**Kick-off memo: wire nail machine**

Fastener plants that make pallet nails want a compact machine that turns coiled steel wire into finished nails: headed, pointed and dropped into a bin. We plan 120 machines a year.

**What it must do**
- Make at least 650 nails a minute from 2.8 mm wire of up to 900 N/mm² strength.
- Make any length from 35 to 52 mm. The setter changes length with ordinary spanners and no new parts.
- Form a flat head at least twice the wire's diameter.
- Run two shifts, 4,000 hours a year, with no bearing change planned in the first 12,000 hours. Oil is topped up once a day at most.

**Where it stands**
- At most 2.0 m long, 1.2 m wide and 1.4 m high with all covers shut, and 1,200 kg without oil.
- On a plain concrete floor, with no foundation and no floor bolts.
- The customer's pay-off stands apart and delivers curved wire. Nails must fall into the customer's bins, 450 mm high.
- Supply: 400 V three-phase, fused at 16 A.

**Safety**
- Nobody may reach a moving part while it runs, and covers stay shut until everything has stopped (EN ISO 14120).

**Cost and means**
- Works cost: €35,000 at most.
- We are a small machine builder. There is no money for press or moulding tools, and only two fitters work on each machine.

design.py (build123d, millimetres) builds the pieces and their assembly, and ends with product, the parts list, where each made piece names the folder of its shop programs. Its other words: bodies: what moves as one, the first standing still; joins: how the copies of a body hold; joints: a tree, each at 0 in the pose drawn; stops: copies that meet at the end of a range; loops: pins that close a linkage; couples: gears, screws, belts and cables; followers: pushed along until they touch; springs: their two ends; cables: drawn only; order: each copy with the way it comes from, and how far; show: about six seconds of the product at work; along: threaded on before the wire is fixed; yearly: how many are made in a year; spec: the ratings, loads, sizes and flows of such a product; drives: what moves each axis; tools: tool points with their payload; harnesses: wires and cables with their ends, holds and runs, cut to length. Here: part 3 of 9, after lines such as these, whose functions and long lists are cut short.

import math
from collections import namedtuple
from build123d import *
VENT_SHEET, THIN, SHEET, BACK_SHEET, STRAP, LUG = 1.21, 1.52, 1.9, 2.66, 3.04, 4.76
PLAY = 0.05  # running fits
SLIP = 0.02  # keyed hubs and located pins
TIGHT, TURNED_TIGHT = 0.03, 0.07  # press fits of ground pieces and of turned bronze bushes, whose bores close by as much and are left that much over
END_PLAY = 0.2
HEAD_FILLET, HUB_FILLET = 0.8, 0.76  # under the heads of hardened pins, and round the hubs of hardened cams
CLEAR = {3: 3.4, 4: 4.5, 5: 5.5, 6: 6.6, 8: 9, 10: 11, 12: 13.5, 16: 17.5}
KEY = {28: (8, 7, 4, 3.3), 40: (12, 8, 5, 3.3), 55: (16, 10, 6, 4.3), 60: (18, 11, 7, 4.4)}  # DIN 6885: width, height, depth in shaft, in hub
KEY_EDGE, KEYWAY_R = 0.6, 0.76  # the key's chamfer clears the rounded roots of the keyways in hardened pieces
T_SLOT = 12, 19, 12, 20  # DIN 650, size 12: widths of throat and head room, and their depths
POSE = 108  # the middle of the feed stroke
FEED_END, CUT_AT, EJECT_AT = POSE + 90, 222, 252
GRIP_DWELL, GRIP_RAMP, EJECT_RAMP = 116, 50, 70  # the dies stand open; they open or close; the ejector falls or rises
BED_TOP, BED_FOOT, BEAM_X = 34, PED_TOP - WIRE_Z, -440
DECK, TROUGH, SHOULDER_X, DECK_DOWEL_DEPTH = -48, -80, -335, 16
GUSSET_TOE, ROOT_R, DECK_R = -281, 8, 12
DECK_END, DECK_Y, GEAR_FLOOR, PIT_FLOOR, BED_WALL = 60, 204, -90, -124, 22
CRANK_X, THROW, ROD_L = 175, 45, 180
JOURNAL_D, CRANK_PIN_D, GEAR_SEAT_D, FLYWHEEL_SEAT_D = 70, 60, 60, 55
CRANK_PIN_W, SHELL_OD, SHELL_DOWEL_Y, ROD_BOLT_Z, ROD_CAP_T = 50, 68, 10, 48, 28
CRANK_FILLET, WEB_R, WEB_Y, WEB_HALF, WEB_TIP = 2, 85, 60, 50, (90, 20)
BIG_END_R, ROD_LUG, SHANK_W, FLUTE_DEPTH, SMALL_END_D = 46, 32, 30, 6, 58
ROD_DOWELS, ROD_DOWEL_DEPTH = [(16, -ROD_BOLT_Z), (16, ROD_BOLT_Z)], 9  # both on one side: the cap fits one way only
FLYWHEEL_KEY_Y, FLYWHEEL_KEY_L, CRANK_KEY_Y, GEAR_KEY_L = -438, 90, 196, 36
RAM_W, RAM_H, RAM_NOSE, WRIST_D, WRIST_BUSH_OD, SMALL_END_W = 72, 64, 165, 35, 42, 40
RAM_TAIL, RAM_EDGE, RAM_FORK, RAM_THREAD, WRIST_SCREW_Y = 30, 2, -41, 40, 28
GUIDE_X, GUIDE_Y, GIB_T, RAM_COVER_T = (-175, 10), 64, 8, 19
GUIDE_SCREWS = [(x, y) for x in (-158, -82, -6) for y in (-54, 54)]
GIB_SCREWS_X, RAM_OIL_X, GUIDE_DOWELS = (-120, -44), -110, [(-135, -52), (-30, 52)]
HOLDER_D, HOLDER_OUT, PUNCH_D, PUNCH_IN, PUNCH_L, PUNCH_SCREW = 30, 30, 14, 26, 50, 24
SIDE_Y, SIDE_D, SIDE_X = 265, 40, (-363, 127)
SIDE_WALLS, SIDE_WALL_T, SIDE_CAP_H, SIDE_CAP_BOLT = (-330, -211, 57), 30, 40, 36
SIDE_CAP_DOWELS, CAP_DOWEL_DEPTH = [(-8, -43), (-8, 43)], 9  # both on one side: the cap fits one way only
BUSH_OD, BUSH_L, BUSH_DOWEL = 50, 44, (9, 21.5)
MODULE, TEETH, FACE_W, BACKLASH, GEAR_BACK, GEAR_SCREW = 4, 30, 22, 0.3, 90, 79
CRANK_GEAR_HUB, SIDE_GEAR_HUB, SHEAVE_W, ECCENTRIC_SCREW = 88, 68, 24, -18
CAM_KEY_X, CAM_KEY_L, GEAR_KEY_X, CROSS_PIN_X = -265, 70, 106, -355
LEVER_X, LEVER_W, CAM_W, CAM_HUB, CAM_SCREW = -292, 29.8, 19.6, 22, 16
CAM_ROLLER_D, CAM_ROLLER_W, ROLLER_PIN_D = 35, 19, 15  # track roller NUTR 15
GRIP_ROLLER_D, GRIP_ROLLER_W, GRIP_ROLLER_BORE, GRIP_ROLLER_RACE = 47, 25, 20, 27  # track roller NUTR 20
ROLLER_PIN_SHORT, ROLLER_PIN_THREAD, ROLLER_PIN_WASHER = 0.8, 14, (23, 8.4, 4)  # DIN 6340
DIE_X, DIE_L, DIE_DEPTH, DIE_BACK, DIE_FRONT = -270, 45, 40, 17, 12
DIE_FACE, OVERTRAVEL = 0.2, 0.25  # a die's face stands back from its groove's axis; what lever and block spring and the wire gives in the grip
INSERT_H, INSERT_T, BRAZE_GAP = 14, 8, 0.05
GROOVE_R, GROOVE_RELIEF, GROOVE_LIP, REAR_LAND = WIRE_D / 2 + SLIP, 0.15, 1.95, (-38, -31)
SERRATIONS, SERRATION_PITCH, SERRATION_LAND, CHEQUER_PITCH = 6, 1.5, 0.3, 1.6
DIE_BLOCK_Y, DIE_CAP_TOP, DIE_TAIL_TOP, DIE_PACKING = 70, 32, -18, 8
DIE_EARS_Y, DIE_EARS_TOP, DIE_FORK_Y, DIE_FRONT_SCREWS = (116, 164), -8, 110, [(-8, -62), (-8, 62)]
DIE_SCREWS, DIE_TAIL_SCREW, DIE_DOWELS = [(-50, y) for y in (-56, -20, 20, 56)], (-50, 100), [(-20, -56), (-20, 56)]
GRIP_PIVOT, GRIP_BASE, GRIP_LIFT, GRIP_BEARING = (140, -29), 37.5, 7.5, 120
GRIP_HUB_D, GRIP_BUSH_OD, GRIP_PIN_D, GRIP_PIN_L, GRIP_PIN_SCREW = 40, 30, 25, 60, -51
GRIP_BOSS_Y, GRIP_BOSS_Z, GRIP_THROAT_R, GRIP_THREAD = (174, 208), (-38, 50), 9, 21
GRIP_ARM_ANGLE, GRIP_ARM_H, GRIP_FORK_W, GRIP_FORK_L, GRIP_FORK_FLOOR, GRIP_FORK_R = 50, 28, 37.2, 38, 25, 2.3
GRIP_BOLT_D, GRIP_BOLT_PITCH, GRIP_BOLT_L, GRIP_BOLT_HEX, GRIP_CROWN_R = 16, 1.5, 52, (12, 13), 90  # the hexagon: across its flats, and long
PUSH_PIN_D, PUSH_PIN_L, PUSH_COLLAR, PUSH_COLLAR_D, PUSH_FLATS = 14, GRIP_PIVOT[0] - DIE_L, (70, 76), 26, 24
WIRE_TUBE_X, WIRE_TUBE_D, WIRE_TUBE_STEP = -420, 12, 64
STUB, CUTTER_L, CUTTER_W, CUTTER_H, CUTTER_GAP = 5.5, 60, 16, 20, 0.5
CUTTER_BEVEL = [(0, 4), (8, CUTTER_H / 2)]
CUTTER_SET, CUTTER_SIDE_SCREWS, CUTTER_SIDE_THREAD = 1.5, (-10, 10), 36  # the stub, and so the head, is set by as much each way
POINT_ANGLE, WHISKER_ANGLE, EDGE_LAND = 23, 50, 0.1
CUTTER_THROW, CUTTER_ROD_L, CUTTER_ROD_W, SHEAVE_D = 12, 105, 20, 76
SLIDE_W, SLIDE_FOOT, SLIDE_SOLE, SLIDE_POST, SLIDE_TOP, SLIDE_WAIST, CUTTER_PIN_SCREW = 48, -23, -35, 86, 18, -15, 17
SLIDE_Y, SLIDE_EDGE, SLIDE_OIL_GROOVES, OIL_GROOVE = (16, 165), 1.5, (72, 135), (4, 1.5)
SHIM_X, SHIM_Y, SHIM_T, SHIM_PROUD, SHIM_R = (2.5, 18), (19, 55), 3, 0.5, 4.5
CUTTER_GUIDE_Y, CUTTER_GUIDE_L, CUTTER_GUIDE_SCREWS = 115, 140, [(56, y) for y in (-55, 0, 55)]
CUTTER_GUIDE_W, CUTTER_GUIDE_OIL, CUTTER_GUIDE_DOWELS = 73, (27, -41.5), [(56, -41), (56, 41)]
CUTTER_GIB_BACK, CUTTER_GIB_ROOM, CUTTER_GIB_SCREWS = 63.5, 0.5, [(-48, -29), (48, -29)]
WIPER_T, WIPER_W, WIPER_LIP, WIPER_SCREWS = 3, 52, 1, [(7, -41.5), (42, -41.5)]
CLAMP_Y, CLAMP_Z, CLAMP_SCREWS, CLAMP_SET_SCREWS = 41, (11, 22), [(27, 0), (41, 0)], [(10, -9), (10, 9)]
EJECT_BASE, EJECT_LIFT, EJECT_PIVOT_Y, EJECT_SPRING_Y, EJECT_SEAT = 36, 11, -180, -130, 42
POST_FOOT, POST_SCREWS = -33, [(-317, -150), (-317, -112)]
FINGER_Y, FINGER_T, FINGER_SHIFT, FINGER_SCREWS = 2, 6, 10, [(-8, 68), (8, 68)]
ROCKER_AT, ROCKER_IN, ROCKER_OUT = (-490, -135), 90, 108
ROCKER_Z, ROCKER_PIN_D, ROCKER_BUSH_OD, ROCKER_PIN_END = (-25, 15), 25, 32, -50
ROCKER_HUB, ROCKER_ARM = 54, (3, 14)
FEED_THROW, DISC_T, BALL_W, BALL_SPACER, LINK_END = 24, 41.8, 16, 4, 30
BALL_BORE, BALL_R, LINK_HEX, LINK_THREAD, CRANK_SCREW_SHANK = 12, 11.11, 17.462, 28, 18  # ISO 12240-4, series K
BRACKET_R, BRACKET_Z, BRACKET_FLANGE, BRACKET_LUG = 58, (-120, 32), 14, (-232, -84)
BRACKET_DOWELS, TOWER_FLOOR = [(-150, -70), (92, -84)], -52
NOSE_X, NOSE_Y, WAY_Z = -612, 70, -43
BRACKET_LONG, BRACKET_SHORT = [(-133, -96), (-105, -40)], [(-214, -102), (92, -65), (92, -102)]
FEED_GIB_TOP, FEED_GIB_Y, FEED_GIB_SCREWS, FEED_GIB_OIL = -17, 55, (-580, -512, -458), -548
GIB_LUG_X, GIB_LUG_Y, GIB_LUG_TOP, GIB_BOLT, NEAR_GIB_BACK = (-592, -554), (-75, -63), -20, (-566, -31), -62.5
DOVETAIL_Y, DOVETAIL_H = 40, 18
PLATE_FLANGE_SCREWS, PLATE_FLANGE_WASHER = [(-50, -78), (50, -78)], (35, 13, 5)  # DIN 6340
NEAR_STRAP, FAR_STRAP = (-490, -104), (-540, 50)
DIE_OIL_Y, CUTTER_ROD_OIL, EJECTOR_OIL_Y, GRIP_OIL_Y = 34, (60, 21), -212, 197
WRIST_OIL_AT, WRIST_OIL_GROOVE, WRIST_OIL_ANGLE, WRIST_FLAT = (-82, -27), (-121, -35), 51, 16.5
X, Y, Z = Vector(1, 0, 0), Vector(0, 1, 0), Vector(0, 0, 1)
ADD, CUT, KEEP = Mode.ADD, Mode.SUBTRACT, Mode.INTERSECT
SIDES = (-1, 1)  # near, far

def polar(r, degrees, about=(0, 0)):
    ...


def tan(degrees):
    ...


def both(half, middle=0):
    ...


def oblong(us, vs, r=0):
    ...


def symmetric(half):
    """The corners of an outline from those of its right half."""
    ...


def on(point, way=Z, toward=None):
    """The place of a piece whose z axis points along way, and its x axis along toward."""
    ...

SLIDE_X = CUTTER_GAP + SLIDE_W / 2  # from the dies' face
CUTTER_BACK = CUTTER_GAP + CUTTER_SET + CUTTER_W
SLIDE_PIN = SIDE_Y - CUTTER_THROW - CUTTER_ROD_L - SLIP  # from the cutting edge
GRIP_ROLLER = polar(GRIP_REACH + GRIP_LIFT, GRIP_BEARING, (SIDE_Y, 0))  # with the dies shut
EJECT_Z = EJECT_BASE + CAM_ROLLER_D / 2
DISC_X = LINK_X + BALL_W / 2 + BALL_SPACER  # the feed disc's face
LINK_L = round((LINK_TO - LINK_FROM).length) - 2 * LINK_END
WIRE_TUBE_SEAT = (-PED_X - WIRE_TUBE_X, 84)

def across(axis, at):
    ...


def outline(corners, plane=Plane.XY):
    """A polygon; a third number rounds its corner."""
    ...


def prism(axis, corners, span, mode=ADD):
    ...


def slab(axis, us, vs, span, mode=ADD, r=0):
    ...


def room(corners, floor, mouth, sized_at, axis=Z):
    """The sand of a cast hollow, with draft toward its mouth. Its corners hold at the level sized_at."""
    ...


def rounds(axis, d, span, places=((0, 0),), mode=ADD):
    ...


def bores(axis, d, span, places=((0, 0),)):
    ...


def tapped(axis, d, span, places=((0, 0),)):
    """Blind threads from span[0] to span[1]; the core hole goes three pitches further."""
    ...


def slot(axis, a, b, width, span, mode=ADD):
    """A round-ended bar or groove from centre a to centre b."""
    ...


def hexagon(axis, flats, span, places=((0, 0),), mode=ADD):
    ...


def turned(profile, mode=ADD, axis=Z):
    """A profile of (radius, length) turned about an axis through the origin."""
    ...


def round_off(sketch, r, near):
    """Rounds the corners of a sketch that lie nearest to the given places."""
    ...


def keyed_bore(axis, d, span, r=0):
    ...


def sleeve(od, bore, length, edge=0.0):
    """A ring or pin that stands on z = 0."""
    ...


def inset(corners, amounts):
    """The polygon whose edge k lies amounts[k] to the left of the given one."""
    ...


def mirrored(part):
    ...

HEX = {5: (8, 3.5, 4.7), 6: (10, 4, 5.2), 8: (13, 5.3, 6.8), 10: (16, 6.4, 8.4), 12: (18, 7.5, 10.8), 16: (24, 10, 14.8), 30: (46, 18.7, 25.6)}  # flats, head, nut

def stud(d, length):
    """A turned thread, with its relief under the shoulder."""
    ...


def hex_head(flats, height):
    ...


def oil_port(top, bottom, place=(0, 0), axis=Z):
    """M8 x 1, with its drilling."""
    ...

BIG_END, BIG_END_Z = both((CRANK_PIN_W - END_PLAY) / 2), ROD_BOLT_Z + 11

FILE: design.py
def make_connecting_rod():
    eye, half = [(-ROD_L, 0)], [(0, BIG_END_Z), (-ROD_LUG, BIG_END_Z, 4), (-ROD_LUG, 25, 16), (-ROD_L, 17)]
    with BuildPart() as rod:
        with BuildSketch(across(Y, BIG_END[1])) as side:
            add(outline([*half, *((x, -z, *r) for x, z, *r in half[::-1])]))
            with Locations(*eye):
                Circle(SMALL_END_D / 2)
            round_off(side, 20, [(22 - ROD_L, z) for z in both(18)])
        extrude(amount=BIG_END[1] - BIG_END[0])
        for s in SIDES:
            slab(Y, (-2 * ROD_L, -BIG_END_R), both(BIG_END_Z), (s * SHANK_W / 2, s * CRANK_PIN_W), CUT)
            slot(Y, (-68, 0), (46 - ROD_L, 0), 16, (s * (SHANK_W / 2 - FLUTE_DEPTH), s * SHANK_W), CUT)
        rounds(Y, SMALL_END_D, both(SMALL_END_W / 2), eye)
        bores(Y, SHELL_OD, BIG_END)
        bores(Y, WRIST_BUSH_OD, BIG_END, eye)
        bores(X, 12, (-ROD_LUG, 0), [(0, z) for z in both(ROD_BOLT_Z)])
        bores(X, 6, (-ROD_DOWEL_DEPTH, 0), ROD_DOWELS)
    return rod.part


def make_rod_cap():
    half = [(0, BIG_END_Z), (ROD_CAP_T, BIG_END_Z, 2), (ROD_CAP_T, 36, 6.5), (BIG_END_R, 17, 20)]
    with BuildPart() as cap:
        prism(Y, [*half, *((x, -z, *r) for x, z, *r in half[::-1])], BIG_END)
        bores(Y, SHELL_OD, BIG_END)
        bores(X, 12.5, (0, ROD_CAP_T), [(0, z) for z in both(ROD_BOLT_Z)])
        bores(X, 6, (0, ROD_DOWEL_DEPTH), ROD_DOWELS)
        bores(X, 5, (0, BIG_END_R), [(SHELL_DOWEL_Y, 0)])
    return cap.part


def half_shell():
    """Its chamfers clear the crank pin's fillets."""
    (a, b), r, back = BIG_END, (CRANK_PIN_D + TIGHT) / 2, (SHELL_OD + TIGHT) / 2
    turned([(r, a + CRANK_FILLET), (r + CRANK_FILLET, a), (back, a), (back, b), (r + CRANK_FILLET, b), (r, b - CRANK_FILLET)], axis=Y)
    slab(Y, (-SHELL_OD, 0), both(SHELL_OD), BIG_END, CUT)


def make_rod_shell():
    """It takes the blow, at 33 N/mm2, and has no holes."""
    with BuildPart() as shell:
        half_shell()
    return shell.part


def make_cap_shell():
    """Its groove takes the oil from the crank pin, and its dowel keeps both shells from turning."""
    with BuildPart() as shell:
        half_shell()
        bores(Y, CRANK_PIN_D + 2, both(3))  # oil groove
        bores(X, 5.1, (0, SHELL_OD), [(SHELL_DOWEL_Y, 0)])
    return shell.part


def make_wrist_bush():
    """Aluminium bronze: the heading blow presses on it with 70 N/mm2."""
    with BuildPart() as bush:
        add(sleeve(WRIST_BUSH_OD + TURNED_TIGHT, WRIST_D + SLIP + TURNED_TIGHT, SMALL_END_W, 0.5))
        bores(Z, WRIST_D + 2, both(1.5, SMALL_END_W / 2))  # oil groove
    return bush.part


def make_wrist_pin():
    """The oil comes in from the ram's ear and leaves in the bush's groove. The set screw's flat keeps the drillings in line."""
    middle = RAM_W / 2 - 1
    with BuildPart() as pin:
        add(sleeve(WRIST_D - TIGHT, 0, 2 * middle, 1))
        slab(Y, (WRIST_FLAT, WRIST_D), (middle + WRIST_SCREW_Y - 5, RAM_W), both(WRIST_D), CUT)
        bores(Z, 5, (0, middle + 3))
        bores(Z, 6, (0, 8))  # plug
        with Locations(*[Rot(0, 0, 90 - WRIST_OIL_ANGLE) * on((0, 0, middle + y), -X) for y in (WRIST_OIL_AT[1], 0)]):
            Cylinder(1.5, WRIST_D, align=(Align.CENTER, Align.CENTER, Align.MIN), mode=CUT)
    return pin.part


def make_ram():
    """The origin is the wrist pin's middle."""
    with BuildPart() as ram:
        slab(X, both((RAM_W - PLAY) / 2), both((RAM_H - PLAY) / 2), (-RAM_NOSE, RAM_TAIL))
        chamfer(ram.edges().filter_by(Axis.X), RAM_EDGE)
        slab(Z, (RAM_FORK, 50), both((SMALL_END_W + END_PLAY) / 2), both(RAM_H), CUT, 10)
        bores(Y, WRIST_D, both(RAM_W))
        bores(X, 8, (0, RAM_TAIL), [(WRIST_SCREW_Y, 0)])
        for d, depth in ((HOLDER_D, RAM_THREAD), (HOLDER_D - 1.5, RAM_THREAD + 4.5)):  # M30 x 1.5
            bores(X, d, (-RAM_NOSE, depth - RAM_NOSE))
        slot(Z, (-140, 0), (-55, 0), 4, (RAM_H / 2 - 1, RAM_H), CUT)  # oil groove
        slot(Z, *((x, WRIST_OIL_AT[1]) for x in WRIST_OIL_GROOVE), 4, (RAM_H / 2 - 3, RAM_H), CUT)  # it stays under the cover's port, and feeds the wrist pin
        with Locations(Pos(0, WRIST_OIL_AT[1], 0) * Rot(0, -WRIST_OIL_ANGLE, 0)):
            Cylinder(1.5, RAM_H, align=(Align.CENTER, Align.CENTER, Align.MIN), mode=CUT)
    return ram.part


def make_ram_guide():
    with BuildPart() as guide:
        slab(X, both(GUIDE_Y), (DECK, RAM_H / 2), GUIDE_X)
        slab(X, (-RAM_W / 2, RAM_W / 2 + GIB_T + 0.5), both(RAM_H / 2), GUIDE_X, CUT)
        bores(Z, CLEAR[10], (DECK, RAM_H), GUIDE_SCREWS)
        bores(Y, 8, (0, GUIDE_Y), [(x, 0) for x in GIB_SCREWS_X])
        bores(Z, 10, (DECK, DECK + 15), GUIDE_DOWELS)
    return guide.part


def make_ram_gib():
    with BuildPart() as gib:
        slab(Y, GUIDE_X, (-RAM_H / 2, RAM_H / 2 - PLAY), (0, GIB_T))
        bores(Y, 8.2, (GIB_T - 2, GIB_T), [(x, 0) for x in GIB_SCREWS_X])  # the screws' tips hold it lengthwise
    return gib.part


def make_ram_cover():
    with BuildPart() as cover:
        slab(Z, GUIDE_X, both(GUIDE_Y), (0, RAM_COVER_T))
        bores(Z, CLEAR[10], (0, RAM_COVER_T), GUIDE_SCREWS)
        for place in ((RAM_OIL_X, 0), WRIST_OIL_AT):
            oil_port(RAM_COVER_T, 0, place)
    return cover.part


def make_punch_holder():
    """M30 x 1.5; screwed in or out, it sets the head's thickness. The ram's face lies on z = 0."""
    r = HOLDER_D / 2
    with BuildPart() as holder:
        turned([(0, -35), (r - 1.5, -35), (r, -33.5), (r, 18), (r - 1.5, 19.5), (r - 1.5, HOLDER_OUT), (0, HOLDER_OUT)])
        for s in SIDES:
            slab(Z, both(r), (s * 12, s * r), (20, HOLDER_OUT), CUT)  # spanner flats
        bores(Z, PUNCH_D, (HOLDER_OUT - PUNCH_IN, HOLDER_OUT))
        bores(X, 6, (0, r), [(0, PUNCH_SCREW)])
    return holder.part


def make_punch():
    r = (PUNCH_D - SLIP) / 2
    with BuildPart() as punch:
        turned([(0, 0), (r - 0.5, 0), (r, 0.5), (r, PUNCH_L - 6), (5, PUNCH_L), (0, PUNCH_L)])
        for axis in (X, Y):  # the chequer on the nail's head
            for k in range(-2, 3):
                slab(axis, both(0.3, k * CHEQUER_PITCH), (PUNCH_L - 0.3, PUNCH_L), both(r), CUT)
    return punch.part


# ================================================================ side shafts
def tooth_gap(size):
    """The gap between two teeth of a mitre gear on its back cone, scaled toward the apex."""
    r = MODULE * TEETH / 2
    cone = r * math.sqrt(2)
    base = cone * math.cos(math.radians(20))

    def flank(radius, side):
        pressure = math.acos(base / radius)
        half = (math.pi * MODULE + BACKLASH) / 4 / cone + math.tan(pressure) - pressure - tan(20) + math.radians(20)
        return size * (radius * math.cos(half) - cone), size * side * radius * math.sin(half)

    left, right = ([flank(cone + k * MODULE, side) for k in (-1.2, 0, 1.2)] for side in SIDES)
    with BuildSketch(Plane(origin=(size * r, 0, size * r), x_dir=(1, 0, -1), z_dir=(1, 0, 1))) as gap:
        with BuildLine():
            ThreePointArc(*left)
            Line(left[2], right[2])
            ThreePointArc(*right)
            Line(right[0], left[0])
        make_face()
    return gap.sketch


TOE = 1 - FACE_W * math.sqrt(2) / (MODULE * TEETH)


def gear_blank(hub_d):
    r, rise = MODULE * TEETH / 2, MODULE / math.sqrt(2)
    return [(0, TOE * (r + 5)), (TOE * (r - 5), TOE * (r + 5)), (TOE * (r + rise), TOE * (r - rise)), (r + rise, r - rise), (r - 8, r + 8), (hub_d / 2, r + 8, 2), (hub_d / 2, GEAR_BACK), (0, GEAR_BACK)]


def mitre_gear(bore, hub_d, first_gap):
    """The origin is the apex of the pitch cone, and the hub lies toward +z."""
    with BuildPart() as gear:
        turned(gear_blank(hub_d))
        gap = loft([tooth_gap(TOE - 0.02), tooth_gap(1.02)], ruled=True, mode=Mode.PRIVATE)
        with PolarLocations(0, TEETH, first_gap):
            add(gap, mode=CUT)
        keyed_bore(Z, bore, (0, GEAR_BACK), KEYWAY_R)
        bores(X, 8, (0, hub_d), [(0, GEAR_SCREW)])
    return gear.part


def make_crank_gear():
    return mitre_gear(GEAR_SEAT_D, CRANK_GEAR_HUB, 180 / TEETH)


def make_side_gear():
    return mitre_gear(SIDE_D, SIDE_GEAR_HUB, (CUT_AT - POSE) % (360 / TEETH))


SIDE_KEYS = [(CAM_KEY_X, CAM_KEY_L), (GEAR_KEY_X, GEAR_KEY_L)]

def make_side_shaft():
    width, _, depth, _ = KEY[SIDE_D]
    with BuildPart() as shaft:
        rounds(X, SIDE_D - TIGHT, SIDE_X)
        chamfer(shaft.edges().filter_by(GeomType.CIRCLE), 1)
        for x, length in SIDE_KEYS:
            slot(Y, (x - (length - width) / 2, 0), (x + (length - width) / 2, 0), width, (SIDE_D / 2 - depth, SIDE_D), CUT)
        fillet(shaft.faces().filter_by(Axis.Y).edges(), KEYWAY_R)
        bores(Y, 6, both(SIDE_D), [(CROSS_PIN_X, 0)])
        for s, end in zip(SIDES, SIDE_X):  # centres for turning and grinding
            turned([(0, end), (2.5, end), (0, end - 2.5 * s)], CUT, X)
    return shaft.part


def make_side_bush():
    """The origin lies under the cap's oil port."""
    with BuildPart() as bush:
        rounds(X, BUSH_OD + TIGHT, (-SIDE_WALL_T / 2 - 1, BUSH_L - END_PLAY - SIDE_WALL_T / 2 - 1))
        bores(X, SIDE_D + SLIP + TIGHT, both(BUSH_L))
        bores(X, SIDE_D + 2, both(3))  # oil groove
        bores(Z, 4, (0, BUSH_OD))
        bores(Z, 5.1, (0, BUSH_OD), [(BUSH_DOWEL[0], 0)])
    return bush.part


def make_side_cap():
    """It is dowelled to the bed, and its seat is honed to size as one bore with the bed's."""
    with BuildPart() as cap:
        slab(X, both(SIDE_CAP_BOLT + 12), (0, SIDE_CAP_H), both(SIDE_WALL_T / 2))
        bores(X, BUSH_OD, both(SIDE_WALL_T))
        bores(Z, CLEAR[10], (0, SIDE_CAP_H), [(0, y) for y in both(SIDE_CAP_BOLT)])
        bores(Z, 5, (0, SIDE_CAP_H), [(BUSH_DOWEL[0], 0)])
        bores(Z, 5, (0, CAP_DOWEL_DEPTH), SIDE_CAP_DOWELS)
        oil_port(SIDE_CAP_H, 0)
    return cap.part


def make_shaft_collar():
    with BuildPart() as collar:
        rounds(X, 60, both(DISC_X + DISC_T - CROSS_PIN_X))
        bores(X, SIDE_D, both(20))
        bores(Y, 6, both(40))
    return collar.part


def make_eccentric():
    with BuildPart() as eccentric:
        rounds(X, 62, (LEVER_X + CAM_HUB - DIE_X - SLIDE_X, 18.3), [(CUTTER_THROW / 2, 0)])
        rounds(X, SHEAVE_D - PLAY, both(SHEAVE_W / 2), [(CUTTER_THROW, 0)])
        fillet(eccentric.edges(Select.NEW), HUB_FILLET)
        keyed_bore(X, SIDE_D, both(SIDE_D), KEYWAY_R)
        bores(Y, 6, (0, SHEAVE_D), [(ECCENTRIC_SCREW, 0)])  # in the hub, clear of the running face
    return eccentric.part


def cam(stations):
    """A disc cam through stations of (degrees from the keyway, radius): dwells are arcs, ramps are harmonic."""
    with BuildPart() as disc:
        with BuildSketch(across(X, -CAM_W / 2)):
            with BuildLine():
                for (a, r), (b, s) in zip(stations, stations[1:]):
                    if r == s:
                        ThreePointArc(polar(r, a), polar(r, (a + b) / 2), polar(r, b))
                    else:
                        ramp = [polar(r + (s - r) * math.sin(k * math.pi / 16) ** 2, a + (b - a) * k / 8) for k in range(9)]
                        Spline(*ramp, tangents=(polar(1, a + 90), polar(1, b + 90)))
            make_face()
        extrude(amount=CAM_W)
        rounds(X, 64, (0, CAM_HUB))
        fillet(disc.edges(Select.NEW), HUB_FILLET)
        keyed_bore(X, SIDE_D, both(CAM_HUB), KEYWAY_R)
        bores(Y, 6, (0, 40), [(CAM_SCREW, 0)])
    return disc.part


def make_grip_cam():
    """The wire is free before the feed starts and until it has ended. At full speed the lever needs 23 N m to follow; the die spring gives 37."""
    opened, high = GRIP_BEARING - (180 + CUT_AT - POSE), GRIP_BASE + GRIP_LIFT
    low, shut = GRIP_DWELL / 2, GRIP_DWELL / 2 + GRIP_RAMP
    return cam([(opened + a, r) for a, r in ((-shut, high), (-low, GRIP_BASE), (low, GRIP_BASE), (shut, high), (360 - shut, high))])


def make_ejector_cam():
    """At full speed the lever needs 26 N m to follow its nose; the ejector spring gives 40."""
    lobe = 90 - (EJECT_AT - CUT_AT)
    return cam([(lobe + a, r) for a, r in ((-EJECT_RAMP, EJECT_BASE), (0, EJECT_BASE + EJECT_LIFT), (EJECT_RAMP, EJECT_BASE), (360 - EJECT_RAMP, EJECT_BASE))])


def make_cam_roller():
    return sleeve(CAM_ROLLER_D, 20 + PLAY, CAM_ROLLER_W - 1, 0.6)


def make_grip_roller():
    return sleeve(GRIP_ROLLER_D, GRIP_ROLLER_RACE + PLAY, GRIP_ROLLER_W - 1, 1)


def roller_pin(d, fork):
    """It is a little short, so that its bolt draws the fork onto the roller's inner ring."""
    r, end = (d - SLIP) / 2, fork - ROLLER_PIN_SHORT
    with BuildPart() as pin:
        turned([(0, -3), (d / 2 + 1.5, -3), (d / 2 + 2, -2.5), (d / 2 + 2, 0), (r, 0), (r, end - 0.5), (r - 0.5, end), (0, end)])
        tapped(Z, 8, (end, end - ROLLER_PIN_THREAD), [(0, 0)])
    return pin.part


def make_cam_roller_pin():
    return roller_pin(ROLLER_PIN_D, LEVER_W)


def make_grip_roller_pin():
    return roller_pin(GRIP_ROLLER_BORE, GRIP_FORK_W)


# ================================================================ cutters, dies and ejector
def make_cutter_rod():
    """One hose oils both its eyes."""
    port, pad = CUTTER_ROD_OIL
    with BuildPart() as rod:
        span = both(CUTTER_ROD_W / 2)
        rounds(Z, SHEAVE_D + 22, span)
        rounds(Z, 32, span, [(CUTTER_ROD_L, 0)])
        prism(Z, [(30, -pad), (CUTTER_ROD_L, -11), (CUTTER_ROD_L, 11), (port + 10, pad), (30, pad)], span)
        fillet([e for e in rod.edges().filter_by(Axis.Z) if 30 < e.center().X < CUTTER_ROD_L and abs(e.center().Y) > 5], 8)
        bores(Z, SHEAVE_D, span)
        bores(Z, 16 + TIGHT, span, [(CUTTER_ROD_L, 0)])
        bores(X, 6.5, (0, CUTTER_ROD_L + 16))
        oil_port(pad, 0, (port, 0), Y)
    return rod.part


def slide_dovetail(play):
    sole, neck = 16 + play, 16 + play - (SLIDE_FOOT - SLIDE_SOLE) * tan(30)
    return [(SLIDE_X - sole, SLIDE_SOLE), (SLIDE_X + sole, SLIDE_SOLE), (SLIDE_X + neck, SLIDE_FOOT), (SLIDE_X - neck, SLIDE_FOOT)]


def make_far_cutter_slide():
    """x counts from the dies' face, y from the cutting edge."""
    xs, ys = both(SLIDE_W / 2, SLIDE_X), SLIDE_Y
    with BuildPart() as slide:
        prism(X, [(ys[0], SLIDE_FOOT), (ys[1], SLIDE_FOOT), (ys[1], SLIDE_TOP), (SLIDE_POST, SLIDE_TOP), (SLIDE_POST, SLIDE_WAIST), (CUTTER_L - 2, SLIDE_WAIST),
                  (CUTTER_L - 2, CLAMP_Z[0]), (ys[0], CLAMP_Z[0])], xs)
        prism(Y, slide_dovetail(-SLIP), ys)
        for x, z in slide_dovetail(0)[:2]:  # its edges stay clear of the way's roots
            slab(Y, both(SLIDE_EDGE, x), both(2 * SLIDE_EDGE, z), ys, CUT)
        for y in SLIDE_OIL_GROOVES:  # they take the oil from the guide's groove to both flanks
            slab(X, both(OIL_GROOVE[0] / 2, y), (SLIDE_SOLE, SLIDE_SOLE + OIL_GROOVE[1]), xs, CUT)
        slab(Y, (0, CUTTER_BACK + CUTTER_SET), (-CUTTER_H / 2 - SHIM_PROUD, CLAMP_Z[0]), (0, CUTTER_L), CUT)
        slab(Z, SHIM_X, SHIM_Y, (-CUTTER_H / 2 - SHIM_T, 0), CUT, SHIM_R)
        slab(Z, both((CUTTER_ROD_W + END_PLAY) / 2, SLIDE_X), (124, 180), (SLIDE_FOOT + 3, SLIDE_TOP), CUT, 6)  # fork
        bores(Z, 6, (0, SLIDE_TOP), [(SLIDE_X + CUTTER_PIN_SCREW, SLIDE_PIN)])
        bores(X, 16, xs, [(SLIDE_PIN, 0)])
        tapped(Y, 8, (SLIDE_POST, SLIDE_POST + 20), [(CUTTER_BACK - CUTTER_W / 2, 0)])
        tapped(Z, 8, (CLAMP_Z[0], -7), [(x, CLAMP_Y + y) for x, y in CLAMP_SCREWS])
        for d, start in ((6, CUTTER_BACK), (CLEAR[6], CUTTER_SIDE_THREAD)):
            bores(X, d, (start, xs[1]), [(CLAMP_Y + y, 0) for y in CUTTER_SIDE_SCREWS])
    return slide.part


def make_near_cutter_slide():
    return mirrored(make_far_cutter_slide())


def make_cutter_shim():
    """It lies in a pocket under the cutter, and is ground to bring the knife level with the wire."""
    with BuildPart() as shim:
        slab(Z, *((a + END_PLAY, b - END_PLAY) for a, b in (SHIM_X, SHIM_Y)), (-SHIM_T, 0), r=SHIM_R)
    return shim.part


GUIDE_ENDS, GUIDE_TOP = both(CUTTER_GUIDE_L / 2), SLIDE_FOOT - PLAY


def make_cutter_guide():
    """It has the way's sole and front flank; the gib is the rear one. Either end takes the wiper."""
    (root, _, _, lip), (oil_y, oil_z), wall = slide_dovetail(0), CUTTER_GUIDE_OIL, CUTTER_GIB_BACK + CUTTER_GIB_ROOM
    with BuildPart() as guide:
        slab(Y, (0, CUTTER_GUIDE_W), (DECK, GUIDE_TOP), GUIDE_ENDS)
        prism(Y, [root, (wall, SLIDE_SOLE), (wall, SLIDE_FOOT), lip], GUIDE_ENDS, CUT)
        bores(Z, CLEAR[8], (DECK, 0), CUTTER_GUIDE_SCREWS)
        bores(Z, 6, (DECK, 0), CUTTER_GUIDE_DOWELS)
        bores(X, 6, (wall, CUTTER_GUIDE_W), CUTTER_GIB_SCREWS)
        oil_port(CUTTER_GUIDE_W, SLIDE_X - 2, CUTTER_GUIDE_OIL, X)
        with Locations(on((SLIDE_X - 2, oil_y, oil_z), -X)):
            Cone(2, 0, 1.2, align=(Align.CENTER, Align.CENTER, Align.MIN), mode=CUT)
        bores(Z, 3, (oil_z, SLIDE_SOLE), [(SLIDE_X, oil_y)])
        slot(Z, *((SLIDE_X, y) for y in both(45)), OIL_GROOVE[0], (SLIDE_SOLE - OIL_GROOVE[1], SLIDE_SOLE), CUT)
        for s, end in zip(SIDES, GUIDE_ENDS):
            tapped(Y, 4, (end, end - 9 * s), WIPER_SCREWS)
    return guide.part


def make_cutter_gib():
    """Two set screws push it up to the slide, and the guide's three screws clamp it."""
    _, root, lip, _ = slide_dovetail(0)
    with BuildPart() as gib:
        prism(Y, [root, (CUTTER_GIB_BACK, SLIDE_SOLE), (CUTTER_GIB_BACK, SLIDE_FOOT), lip], GUIDE_ENDS)
        slab(Y, (lip[0] + 0.5, CUTTER_GIB_BACK), (SLIDE_SOLE, GUIDE_TOP), GUIDE_ENDS, KEEP)
        bores(Z, CLEAR[8], (DECK, 0), CUTTER_GUIDE_SCREWS)
        bores(Z, 7, (DECK, 0), CUTTER_GUIDE_DOWELS)
    return gib.part


def way_scraper(t, gap):
    """A strip across the guide's end, cut out round the slide's dovetail."""
    with BuildPart() as strip:
        slab(Z, (CUTTER_GAP, WIPER_W), (DECK + 0.5, SLIDE_FOOT - gap), (0, t), r=1)
        prism(Z, [(p.X, p.Y) for p in inset(slide_dovetail(-SLIP), [-gap] * 4)], (0, t), CUT)
        bores(Z, CLEAR[4], (0, t), WIPER_SCREWS)
    return strip.part


def make_cutter_wiper():
    """It keeps whiskers and scale out of the way; the slide never leaves it."""
    return way_scraper(WIPER_T, 0)


def make_wiper_plate():
    return way_scraper(THIN, WIPER_LIP)


def whisker_section(width, side):
    """A section of the relief between the cross edge and one ridge of the point; the whisker leaves through it."""
    x, steep = STUB + EDGE_LAND, tan(WHISKER_ANGLE)
    gentle = steep * math.sin(math.radians(POINT_ANGLE))
    depth = width / (1 / steep + 1 / gentle)
    return outline([(x - 1 / steep, -1), (x + width + 1 / gentle, -1), (x + depth / steep, depth)], across(Z, side * (1.5 * EDGE_LAND + width * tan(POINT_ANGLE))))


def make_cutter():
    """Three vees leave three knife edges: the cross edge parts the wire, and two ridges trim the point."""
    back, front, h = CUTTER_BACK, CUTTER_BACK - CUTTER_W, CUTTER_H / 2
    half = [*CUTTER_BEVEL, (CUTTER_L, h)]
    with BuildPart() as cutter:
        prism(Z, [(STUB, 0), (STUB + 4.5, 0), (back, 7), (back, CUTTER_L), (front, CUTTER_L), (front, 10)], both(h))
        prism(X, [*half, *((y, -z) for y, z in half[::-1])], (0, back), KEEP)
        sizes = [(x, EDGE_LAND / 2 + x * tan(POINT_ANGLE)) for x in (0, 7)]  # half of the four-sided point
        loft([outline([(-1, -size - 1), (size, 0), (-1, size + 1)], across(X, STUB + EDGE_LAND + x)) for x, size in sizes], mode=CUT)
        for s in SIDES:
            loft([whisker_section(width, s) for width in (EDGE_LAND, 24)], mode=CUT)
    return cutter.part


def make_cutter_clamp():
    with BuildPart() as clamp:
        slab(Z, (1, 48), both(17), CLAMP_Z)
        bores(Z, CLEAR[8], CLAMP_Z, CLAMP_SCREWS)
        bores(Z, 8, CLAMP_Z, CLAMP_SET_SCREWS)
    return clamp.part


def die_section(play=0.0):
    return [(-DIE_DEPTH + play, play - DIE_BACK), (0, play - DIE_FRONT), (0, DIE_FRONT - play), (-DIE_DEPTH + play, DIE_BACK - play)]


def insert_section(gap=0.0):
    return oblong((DIE_FACE, INSERT_T - gap), both(INSERT_H / 2 - gap))


def make_die():
    """Both dies are alike. The origin lies on the groove's axis, in the heading face."""
    with BuildPart() as die:
        prism(Y, die_section(SLIP), (DIE_FACE, DIE_L))
        prism(X, insert_section(), (-DIE_DEPTH, 0), CUT)
        tapped(Y, 10, (DIE_L, DIE_L - 15), [(LEVER_X - DIE_X, 0)])
    return die.part


def make_die_insert():
    """Carbide through the die's whole depth, silver-brazed in and then finished with it. Its face forms the underside of the head.

    It holds the wire by serrations in front and a plain land behind; the push pin acts between the two, so the grip can't cock the die.
    """
    r, back, hollows = GROOVE_R, SLIP - DIE_DEPTH, [-1 - k * SERRATION_PITCH for k in range(SERRATIONS + 1)]
    with BuildPart() as insert:
        prism(X, insert_section(BRAZE_GAP), (back, 0))
        turned([(0, back), (r + 1, back), (r, REAR_LAND[0]), (r, -0.6), (r + 0.6, 0), (0, 0)], CUT, X)
        for span in (*((x, x + SERRATION_LAND - SERRATION_PITCH) for x in hollows[:-1]), (hollows[-1], REAR_LAND[1])):
            bores(X, 2 * (r + GROOVE_RELIEF), span)
        prism(X, [(y, z) for z, y in symmetric([(GROOVE_LIP, 0), (GROOVE_LIP - 0.9, 0.9)])], (back, 0), CUT)  # the lips are eased
    return insert.part


def make_die_block():
    xs, axis = (SHOULDER_X - DIE_X, 0), [(LEVER_X - DIE_X, 0)]
    with BuildPart() as block:
        prism(X, [(-DIE_BLOCK_Y, DECK), (DIE_EARS_Y[1], DECK), (DIE_EARS_Y[1], DIE_EARS_TOP), (DIE_EARS_Y[0], DIE_EARS_TOP), (DIE_EARS_Y[0], DIE_TAIL_TOP),
                  (DIE_BLOCK_Y, DIE_TAIL_TOP), (DIE_BLOCK_Y, DIE_BACK), (-DIE_BLOCK_Y, DIE_BACK)], xs)
        prism(Y, [*die_section()[:2], (0, DIE_BACK), (-DIE_DEPTH, DIE_BACK)], both(DIE_L + DIE_PACKING), CUT)
        slab(Z, both((LEVER_W + END_PLAY) / 2, axis[0][0]), (DIE_FORK_Y, 180), (DECK, 0), CUT, 7)  # the grip lever's fork
        prism(Y, [(xs[0], DECK), (xs[0] + ROOT_R, DECK), (xs[0], DECK + ROOT_R)], both(DECK_Y), CUT)  # clears the fillet of the bed's shoulder
        bores(X, GRIP_PIN_D, xs, [GRIP_PIVOT])
        bores(Z, 6, (GRIP_PIVOT[1], DIE_EARS_TOP), [(GRIP_PIN_SCREW, GRIP_PIVOT[0])])
        bores(X, WIRE_TUBE_D, (xs[0], -DIE_DEPTH))
        bores(Y, CLEAR[10], (-DIE_BLOCK_Y, 0), axis)
        bores(Y, PUSH_PIN_D, (0, DIE_BLOCK_Y), axis)
        bores(Z, CLEAR[10], (DECK, DIE_BACK), [*DIE_SCREWS, DIE_TAIL_SCREW])
        bores(Z, 10, (DECK, DECK + 16), DIE_DOWELS)
        tapped(Z, 8, (DIE_BACK, DIE_BACK - 13), DIE_FRONT_SCREWS)
    return block.part


def make_die_packing():
    """It is ground to put the fixed die's groove on the wire line."""
    return sleeve(24, CLEAR[10], DIE_PACKING)


def make_die_cap():
    with BuildPart() as cap:
        slab(Z, (SHOULDER_X - DIE_X, 0), both(DIE_BLOCK_Y), (DIE_BACK, DIE_CAP_TOP))
        prism(Y, [*die_section()[2:], (0, DIE_BACK)], both(DIE_L + DIE_PACKING - 1))  # upper flank of the dies' dovetail
        bores(Z, CLEAR[10], (DIE_BACK, DIE_CAP_TOP), DIE_SCREWS)
        bores(Z, CLEAR[8], (DIE_BACK, DIE_CAP_TOP), DIE_FRONT_SCREWS)
        oil_port(DIE_CAP_TOP, DIE_FRONT, (LEVER_X - DIE_X, DIE_OIL_Y))
        slot(Z, *((LEVER_X - DIE_X, y) for y in (12, DIE_L + 3)), 5, (DIE_FRONT, DIE_BACK - 0.5), CUT)  # the oil runs along the die, and off its end onto push pin and way
    return cap.part


def make_wire_tube():
    """From the feed through the bed's cross wall to the dies; its mouth lies on z = 0."""
    r, (collar, seat_end) = (WIRE_TUBE_D + TIGHT) / 2, WIRE_TUBE_SEAT
    with BuildPart() as tube:
        turned([(4.5, 0), (7, 0), (7, collar), (r, collar), (r, seat_end), (5.9, seat_end + 1), (5.9, 109), (2, 109),
                (2, WIRE_TUBE_STEP + tan(31)), (3, WIRE_TUBE_STEP), (3, 1.5)])
    return tube.part


def make_push_pin():
    """Its hardened flat end lies over the lever's pivot, so the grip bolt rolls on it and doesn't rub."""
    r, rim, (under, over) = (PUSH_PIN_D - PLAY) / 2, PUSH_COLLAR_D / 2, PUSH_COLLAR
    with BuildPart() as pin:
        turned([*stud(10, 12), (r, 0), (r, under, HEAD_FILLET), (rim, under), (rim, over), (PUSH_PIN_D / 2, over, 2), (PUSH_PIN_D / 2, PUSH_PIN_L), (0, PUSH_PIN_L)])
        for s in SIDES:
            slab(Z, both(rim), (s * PUSH_FLATS / 2, s * rim), PUSH_COLLAR, CUT)  # spanner flats
    return pin.part


def make_grip_bolt():
    """M16 x 1.5, with no head and no thread relief. The origin is the top of its hardened crown, which bears 1,700 N/mm2.

    At full grip it is in line with the push pin, and so is only compressed, by 130 N/mm2.
    """
    r, (flats, neck) = GRIP_BOLT_D / 2, GRIP_BOLT_HEX
    root = r - 0.8 * GRIP_BOLT_PITCH
    with BuildPart() as bolt:
        hexagon(Z, flats, (2 - neck, 0))
        rounds(Z, GRIP_BOLT_D, (-GRIP_BOLT_L, 2 - neck))
        turned([(0, -GRIP_BOLT_L), (root, -GRIP_BOLT_L), (r, r - root - GRIP_BOLT_L), (r, root - r - neck), (root, -neck), (root, 0), (0, 0)], KEEP)
        with Locations((0, 0, -GRIP_CROWN_R)):
            Sphere(GRIP_CROWN_R, mode=KEEP)
    return bolt.part


def make_grip_lever_pin():
    return sleeve(GRIP_PIN_D - SLIP, 0, GRIP_PIN_L, 0.5)


def make_grip_lever_bush():
    """Aluminium bronze, oiled through the lever: a grip of 15 kN presses on it with 22 N/mm2."""
    with BuildPart() as bush:
        add(sleeve(GRIP_BUSH_OD + TURNED_TIGHT, GRIP_PIN_D + SLIP + TURNED_TIGHT, LEVER_W, 0.5))
        bores(Z, GRIP_PIN_D + 1.5, both(1.5, LEVER_W / 2))  # oil groove
        bores(X, 4, (0, GRIP_BUSH_OD), [(0, LEVER_W / 2)])
    return bush.part


def roller_fork(place):
    y, z = place
    slab(Z, both((CAM_ROLLER_W + END_PLAY) / 2), both(CAM_ROLLER_D / 2 + 7, y), both(CAM_ROLLER_D, z), CUT, 6)
    bores(X, ROLLER_PIN_D, both(LEVER_W), [place])


GRIP_FORK = on((0, *GRIP_ROLLER), Vector(0, *polar(1, GRIP_ARM_ANGLE)))


def make_grip_lever():
    """Drawn with the dies shut; the origin lies on the wire line. Its oil fills the drillings to the pivot, and runs over onto the roller and its cam."""
    (y, z), (face, back), (foot, top), span, half = GRIP_PIVOT, GRIP_BOSS_Y, GRIP_BOSS_Z, both(LEVER_W / 2), GRIP_ARM_H / 2
    under, over = (polar(half, GRIP_ARM_ANGLE + 90 * s, GRIP_ROLLER) for s in SIDES)
    throat = face - GRIP_THROAT_R, z + math.sqrt((GRIP_HUB_D / 2 + GRIP_THROAT_R) ** 2 - (face - GRIP_THROAT_R - y) ** 2)
    with BuildPart() as gap:
        slab(Y, both((GRIP_ROLLER_W + END_PLAY) / 2), both(GRIP_FORK_FLOOR), both(GRIP_ROLLER_D), r=GRIP_FORK_R)
    with BuildPart() as lever:
        prism(X, [GRIP_PIVOT, polar(GRIP_HUB_D / 2, -80, GRIP_PIVOT), (back, foot, 4), (back, under[1] + (back - under[0]) * tan(GRIP_ARM_ANGLE), 10), under, over,
                  (over[0] + (top - over[1]) / tan(GRIP_ARM_ANGLE), top, 8), (GRIP_OIL_Y - 8, top, 3), (face, 16, 8), (face, throat[1]), throat], span)
        rounds(X, GRIP_HUB_D, span, [GRIP_PIVOT])
        bores(X, 2 * GRIP_THROAT_R, span, [throat])  # room for the lock nut
        prism(X, [under, over, *(polar(-GRIP_FORK_L, GRIP_ARM_ANGLE, end) for end in (over, under))], both(GRIP_FORK_W / 2))
        rounds(X, GRIP_ARM_H, both(GRIP_FORK_W / 2), [GRIP_ROLLER])
        with Locations(GRIP_FORK):
            add(gap.part, mode=CUT)
            Cylinder(2, (GRIP_ROLLER[0] - GRIP_OIL_Y) / math.cos(math.radians(GRIP_ARM_ANGLE)), align=(Align.CENTER, Align.CENTER, Align.MAX), mode=CUT)
        bores(X, GRIP_ROLLER_BORE, both(GRIP_FORK_W), [GRIP_ROLLER])
        bores(X, GRIP_BUSH_OD, span, [GRIP_PIVOT])
        for d, depth in ((GRIP_BOLT_D, GRIP_THREAD), (GRIP_BOLT_D - GRIP_BOLT_PITCH, GRIP_THREAD + 3 * GRIP_BOLT_PITCH)):
            bores(Y, d, (face, face + depth))
        for d, floor in ((8, top - 8), (7, z - 4)):  # M8 x 1 for the union
            bores(Z, d, (floor, top), [(0, GRIP_OIL_Y)])
        for d, start in ((5, y), (6, GRIP_OIL_Y)):  # M6 for the plug
            bores(Y, d, (start, back), [(0, z)])
    return lever.part


def make_ejector_post():
    face, (outer, inner) = -(LEVER_W + END_PLAY) / 2, both(12, EJECT_PIVOT_Y)
    with BuildPart() as post:
        prism(X, [(outer, DECK), (-100, DECK), (-100, POST_FOOT, 3), (inner, POST_FOOT, 10), (inner, EJECT_Z + 13, 6), (outer, EJECT_Z + 13, 6)], (-34, 16))
        slab(Z, (face, 16), (outer, -100), (POST_FOOT, EJECT_Z + 13), CUT)
        bores(X, 10, (-34, face), [(EJECT_PIVOT_Y, EJECT_Z)])
        bores(Z, CLEAR[8], (DECK, POST_FOOT), [(x - LEVER_X, y) for x, y in POST_SCREWS])
        bores(Z, 12, (DECK, POST_FOOT), [(0, EJECT_SPRING_Y)])
    return post.part


def make_ejector_lever():
    span, roller = both(LEVER_W / 2), (-SIDE_Y, EJECT_Z)
    with BuildPart() as lever:
        prism(X, [(-SIDE_Y, EJECT_Z - 14), (-115, EJECT_Z - 14), (-24, 61), (FINGER_Y, 61), (FINGER_Y, 75), (-24, 75), (-115, EJECT_Z + 14), (-SIDE_Y, EJECT_Z + 14)], span)
        rounds(X, 28, span, [roller])
        roller_fork(roller)
        for s in SIDES:
            slab(Z, (s * 4, s * 30), (-114, -16), (0, 80), CUT, 7)  # the arm is kept light
        bores(X, 12, span, [(EJECT_PIVOT_Y, EJECT_Z)])
        bores(Z, 23, (0, EJECT_SEAT), [(0, EJECT_SPRING_Y)])
        bores(Y, 5, (-SIDE_Y, EJECT_PIVOT_Y), [(0, EJECT_Z)])  # leads the oil to the pivot, and onto the roller and its cam
        oil_port(EJECT_Z + 14, EJECT_Z, (0, EJECTOR_OIL_Y))
        tapped(Y, 5, (FINGER_Y, FINGER_Y - 12), FINGER_SCREWS)
    return lever.part


def make_ejector_finger():
    """It strikes the nail at its balance point, so that the head too leaves the punch's path. For short nails it is set nearer the dies."""
    with BuildPart() as finger:
        prism(Y, [(-17, 59, 2), (47, 59, 6), (52, 20), (58, 20), (61, 77, 12), (-17, 77, 2)], (0, FINGER_T))
        first, (x, z) = FINGER_SCREWS
        slot(Y, first, (x + FINGER_SHIFT, z), CLEAR[5], (0, FINGER_T), CUT)
    return finger.part


# ================================================================ feed
def make_feed_disc():
    """The origin lies on its face, and the slot runs along y"""
    bore = (SIDE_D - TIGHT - PLAY) / 2  # shrunk onto the shaft; the cross pin only times it
    with BuildPart() as disc:
        turned([(0, 0), (45, 0), (45, 25), (32, 25), (32, DISC_T), (bore, DISC_T), (bore, SIDE_X[0] - DISC_X), (0, SIDE_X[0] - DISC_X)], axis=X)
        slab(Y, (0, T_SLOT[2]), both(T_SLOT[0] / 2), both(50), CUT)
        slab(Y, T_SLOT[2:], both(T_SLOT[1] / 2), both(50), CUT)
        with Locations(Pos(CROSS_PIN_X - DISC_X, 0, 0) * Rot(FEED_END - CUT_AT - 90, 0, 0)):
            Cylinder(3, 80, mode=CUT)
    return disc.part


def make_feed_nut():
    """DIN 508, for a T-slot 12."""
    with BuildPart() as nut:
        slab(Z, both(9), both(9), (-19, -12))
        slab(Z, both(9), both(5.8), (-12, -5))
        bores(Z, 10, (-19, 0))
    return nut.part


def make_ball_spacer():
    with BuildPart() as spacer:
        turned([(BALL_BORE / 2 + PLAY, 0), (12, 0), (12, 2), (7.7, BALL_SPACER), (BALL_BORE / 2 + PLAY, BALL_SPACER)])
    return spacer.part


def make_feed_crank_screw():
    """A fitted bolt. With the hood open and the crank pin at the top, a 16 mm spanner reaches it from above to set the nail's length"""
    r, shoulder = (BALL_BORE - SLIP) / 2, -CRANK_SCREW_SHANK
    with BuildPart() as screw:
        hexagon(Z, HEX[10][0], (0, HEX[10][1]))
        turned([*((x, z + shoulder) for x, z in stud(10, 18)), (r, shoulder), (r, 0), (0, 0)])
    return screw.part


def make_feed_link():
    with BuildPart() as link:
        hex_head(LINK_HEX, LINK_L)
        bores(Z, 10.2, (0, LINK_L))
        for span in ((0, LINK_THREAD), (LINK_L - LINK_THREAD, LINK_L)):
            bores(Z, 12, span)
    return link.part


def rocker_arm(corners, end, end_d, span, joints):
    """An arm from the hub to its round end, blended into both."""
    with BuildSketch(across(Z, span[0])) as plan:
        Circle(ROCKER_HUB / 2)
        add(outline(corners))
        with Locations(end):
            Circle(end_d / 2)
        round_off(plan, 7, joints)
    extrude(plan.sketch, span[1] - span[0])


def make_feed_rocker():
    low, high = ROCKER_Z[0] + END_PLAY / 2, ROCKER_Z[1] - END_PLAY / 2
    with BuildPart() as rocker:
        rounds(Z, ROCKER_HUB, (low, high))
        rocker_arm(symmetric([(16, 0), (8, ROCKER_OUT)]), (0, ROCKER_OUT), 24, ROCKER_ARM, symmetric([(14, 23), (9, ROCKER_OUT - 8)]))
        rocker_arm(oblong((0, ROCKER_IN), both(13)), (ROCKER_IN, 0), 26, (low, -BALL_W / 2 - BALL_SPACER), [(24, y) for y in both(13)])
        bores(Z, ROCKER_BUSH_OD, ROCKER_Z)
        bores(Z, 10, ROCKER_Z, [(ROCKER_IN, 0), (0, ROCKER_OUT)])
    return rocker.part


def make_rocker_bush():
    return sleeve(ROCKER_BUSH_OD + TURNED_TIGHT, ROCKER_PIN_D + 2 * PLAY + TURNED_TIGHT, ROCKER_Z[1] - ROCKER_Z[0] - END_PLAY, 0.5)


def make_rocker_pin():
    r, top = (ROCKER_PIN_D + TIGHT + SLIP) / 2, BRACKET_Z[1]
    with BuildPart() as pin:
        turned([(0, ROCKER_PIN_END), (r - 1, ROCKER_PIN_END), (r, ROCKER_PIN_END + 3), (r, top, HEAD_FILLET), (15, top), (15, top + 3), (0, top + 3)])
        oil_port(top + 3, -8)
        bores(X, 4, both(r), [(0, -5)])
    return pin.part


BRACKET_FRONT, BRACKET_SIDE, BRACKET_WALL, BRACKET_BACK = ROCKER_AT[0] - BRACKET_R, ROCKER_AT[1] - BRACKET_R, -92, BEAM_X - BRACKET_FLANGE
BRACKET_TOWER = [(BRACKET_FRONT, BRACKET_WALL, 5), (BRACKET_FRONT, BRACKET_SIDE, BRACKET_R), (BRACKET_BACK, BRACKET_SIDE, 8), (BRACKET_BACK, BRACKET_SIDE - 10), (BEAM_X, BRACKET_SIDE - 10)]
BRACKET_NOSE = [(BEAM_X, 110), (BRACKET_BACK, 110), (BRACKET_BACK, NOSE_Y, 8), (NOSE_X, NOSE_Y), (NOSE_X, -NOSE_Y), (GIB_LUG_X[0] - 10, -NOSE_Y, 5),
                (GIB_LUG_X[0] - 3, GIB_LUG_Y[0], 5), (BRACKET_FRONT + 14, GIB_LUG_Y[0], 8), (BRACKET_FRONT + 14, BRACKET_WALL, 5)]


def rocker_room(reach):
    """The cored room and its window, less the bosses for the rocker's hub; reach: how far they run on into the open."""
    (x, y), (low, high) = ROCKER_AT, ROCKER_Z
    with BuildPart() as window:
        slab(X, both(26), both(19.5), (0, BRACKET_R + reach), r=6)
    with BuildPart() as sand:
        prism(Z, [(x - 40, y - 41, 34), (BEAM_X + reach, y - 41), (BEAM_X + reach, BRACKET_WALL + reach), (x - 40, BRACKET_WALL + reach)], (low - 3, high + 3))
        for span in ((low - 3, low), (high, high + 3)):
            bores(Z, ROCKER_HUB, span, [ROCKER_AT])
        floor, *_, roof = sand.edges().group_by(Axis.Z)
        fillet(floor + roof, 2.5)
        with Locations(Pos(x, y, (low + high) / 2) * Rot(0, 0, 228)):
            add(window.part)
    return sand.part


def bracket_hollows():
    """They lighten the nose and the tower from below"""
    (x, y), mouth = ROCKER_AT, BRACKET_Z[0] - 10
    nose = oblong((NOSE_X + 36, BRACKET_BACK - 12), (-45, 40), 15)
    tower = [(x - 30, y - 36, 30), (BRACKET_BACK - 8, y - 36, 15), (BRACKET_BACK - 8, -NOSE_Y - 6, 15), (x - 30, -NOSE_Y - 6, 15)]
    return [room(plan, floor, mouth, floor) for plan, floor in ((nose, WAY_Z - 24), (tower, TOWER_FLOOR))]

def make_feed_bracket():
    (low, high), front, side, flange = BRACKET_Z, BRACKET_FRONT, BRACKET_SIDE, BRACKET_BACK
    with BuildPart() as bracket:
        prism(Z, BRACKET_TOWER + BRACKET_NOSE, (low, WAY_Z))
        prism(Z, [*BRACKET_TOWER, (BEAM_X, BRACKET_WALL)], (WAY_Z, high))
        prism(X, [(side, low), (BRACKET_LUG[0], low, 17), (*BRACKET_LUG, 17), (side - 10, BRACKET_LUG[1], 10), (side - 10, WAY_Z), (side, WAY_Z)], (flange, BEAM_X))
        slab(Z, GIB_LUG_X, GIB_LUG_Y, (WAY_Z, GIB_LUG_TOP))  # its bolt sets the near gib up to the carriage
        bores(Y, 8, GIB_LUG_Y, [GIB_BOLT])
        add([rocker_room(10), *bracket_hollows()], mode=CUT)
        bores(Z, ROCKER_PIN_D, (TOWER_FLOOR, high), [ROCKER_AT])
        bores(Z, ROCKER_PIN_D + 2, (high - 1.5, high), [ROCKER_AT])  # leads the pin in, and clears its fillet
        bores(X, CLEAR[10], (front, BEAM_X), BRACKET_LONG)
        bores(X, 18, (front, front + 11), BRACKET_LONG)
        bores(X, CLEAR[10], (flange, BEAM_X), BRACKET_SHORT)
        bores(X, 18, (flange - 8, flange + 7), BRACKET_SHORT)
        bores(X, 8, (BEAM_X - 16, BEAM_X), BRACKET_DOWELS)
        tapped(X, 12, (NOSE_X, NOSE_X + 24), PLATE_FLANGE_SCREWS)
        tapped(Z, 8, (WAY_Z, WAY_Z - 17), [(u, v) for u in FEED_GIB_SCREWS for v in both(FEED_GIB_Y)])
        tapped(Y, 6, (side, side + 12), [NEAR_STRAP])
        tapped(Z, 6, (low, low + 12), [FAR_STRAP])
    return bracket.part


def feed_gib(back):
    point = DOVETAIL_Y - DOVETAIL_H * tan(30)
    with BuildPart() as gib:
        prism(X, [(DOVETAIL_Y, WAY_Z), (back, WAY_Z), (back, FEED_GIB_TOP), (point + FEED_GIB_TOP - WAY_Z - DOVETAIL_H, FEED_GIB_TOP), (point, WAY_Z + DOVETAIL_H)], (NOSE_X + 4, BEAM_X - 2))
        bores(Z, CLEAR[8], (WAY_Z, 0), [(x, FEED_GIB_Y) for x in FEED_GIB_SCREWS])
        oil_port(FEED_GIB_TOP, WAY_Z, (FEED_GIB_OIL, FEED_GIB_Y))
        slot(Z, (FEED_GIB_OIL, FEED_GIB_Y), (FEED_GIB_OIL, 30), 4, (WAY_Z, WAY_Z + 2), CUT)  # leads the oil to the way
    return gib.part


def make_far_feed_gib():
    return feed_gib(NOSE_Y + 2)


def make_near_feed_gib():
    return mirrored(feed_gib(-NEAR_GIB_BACK))
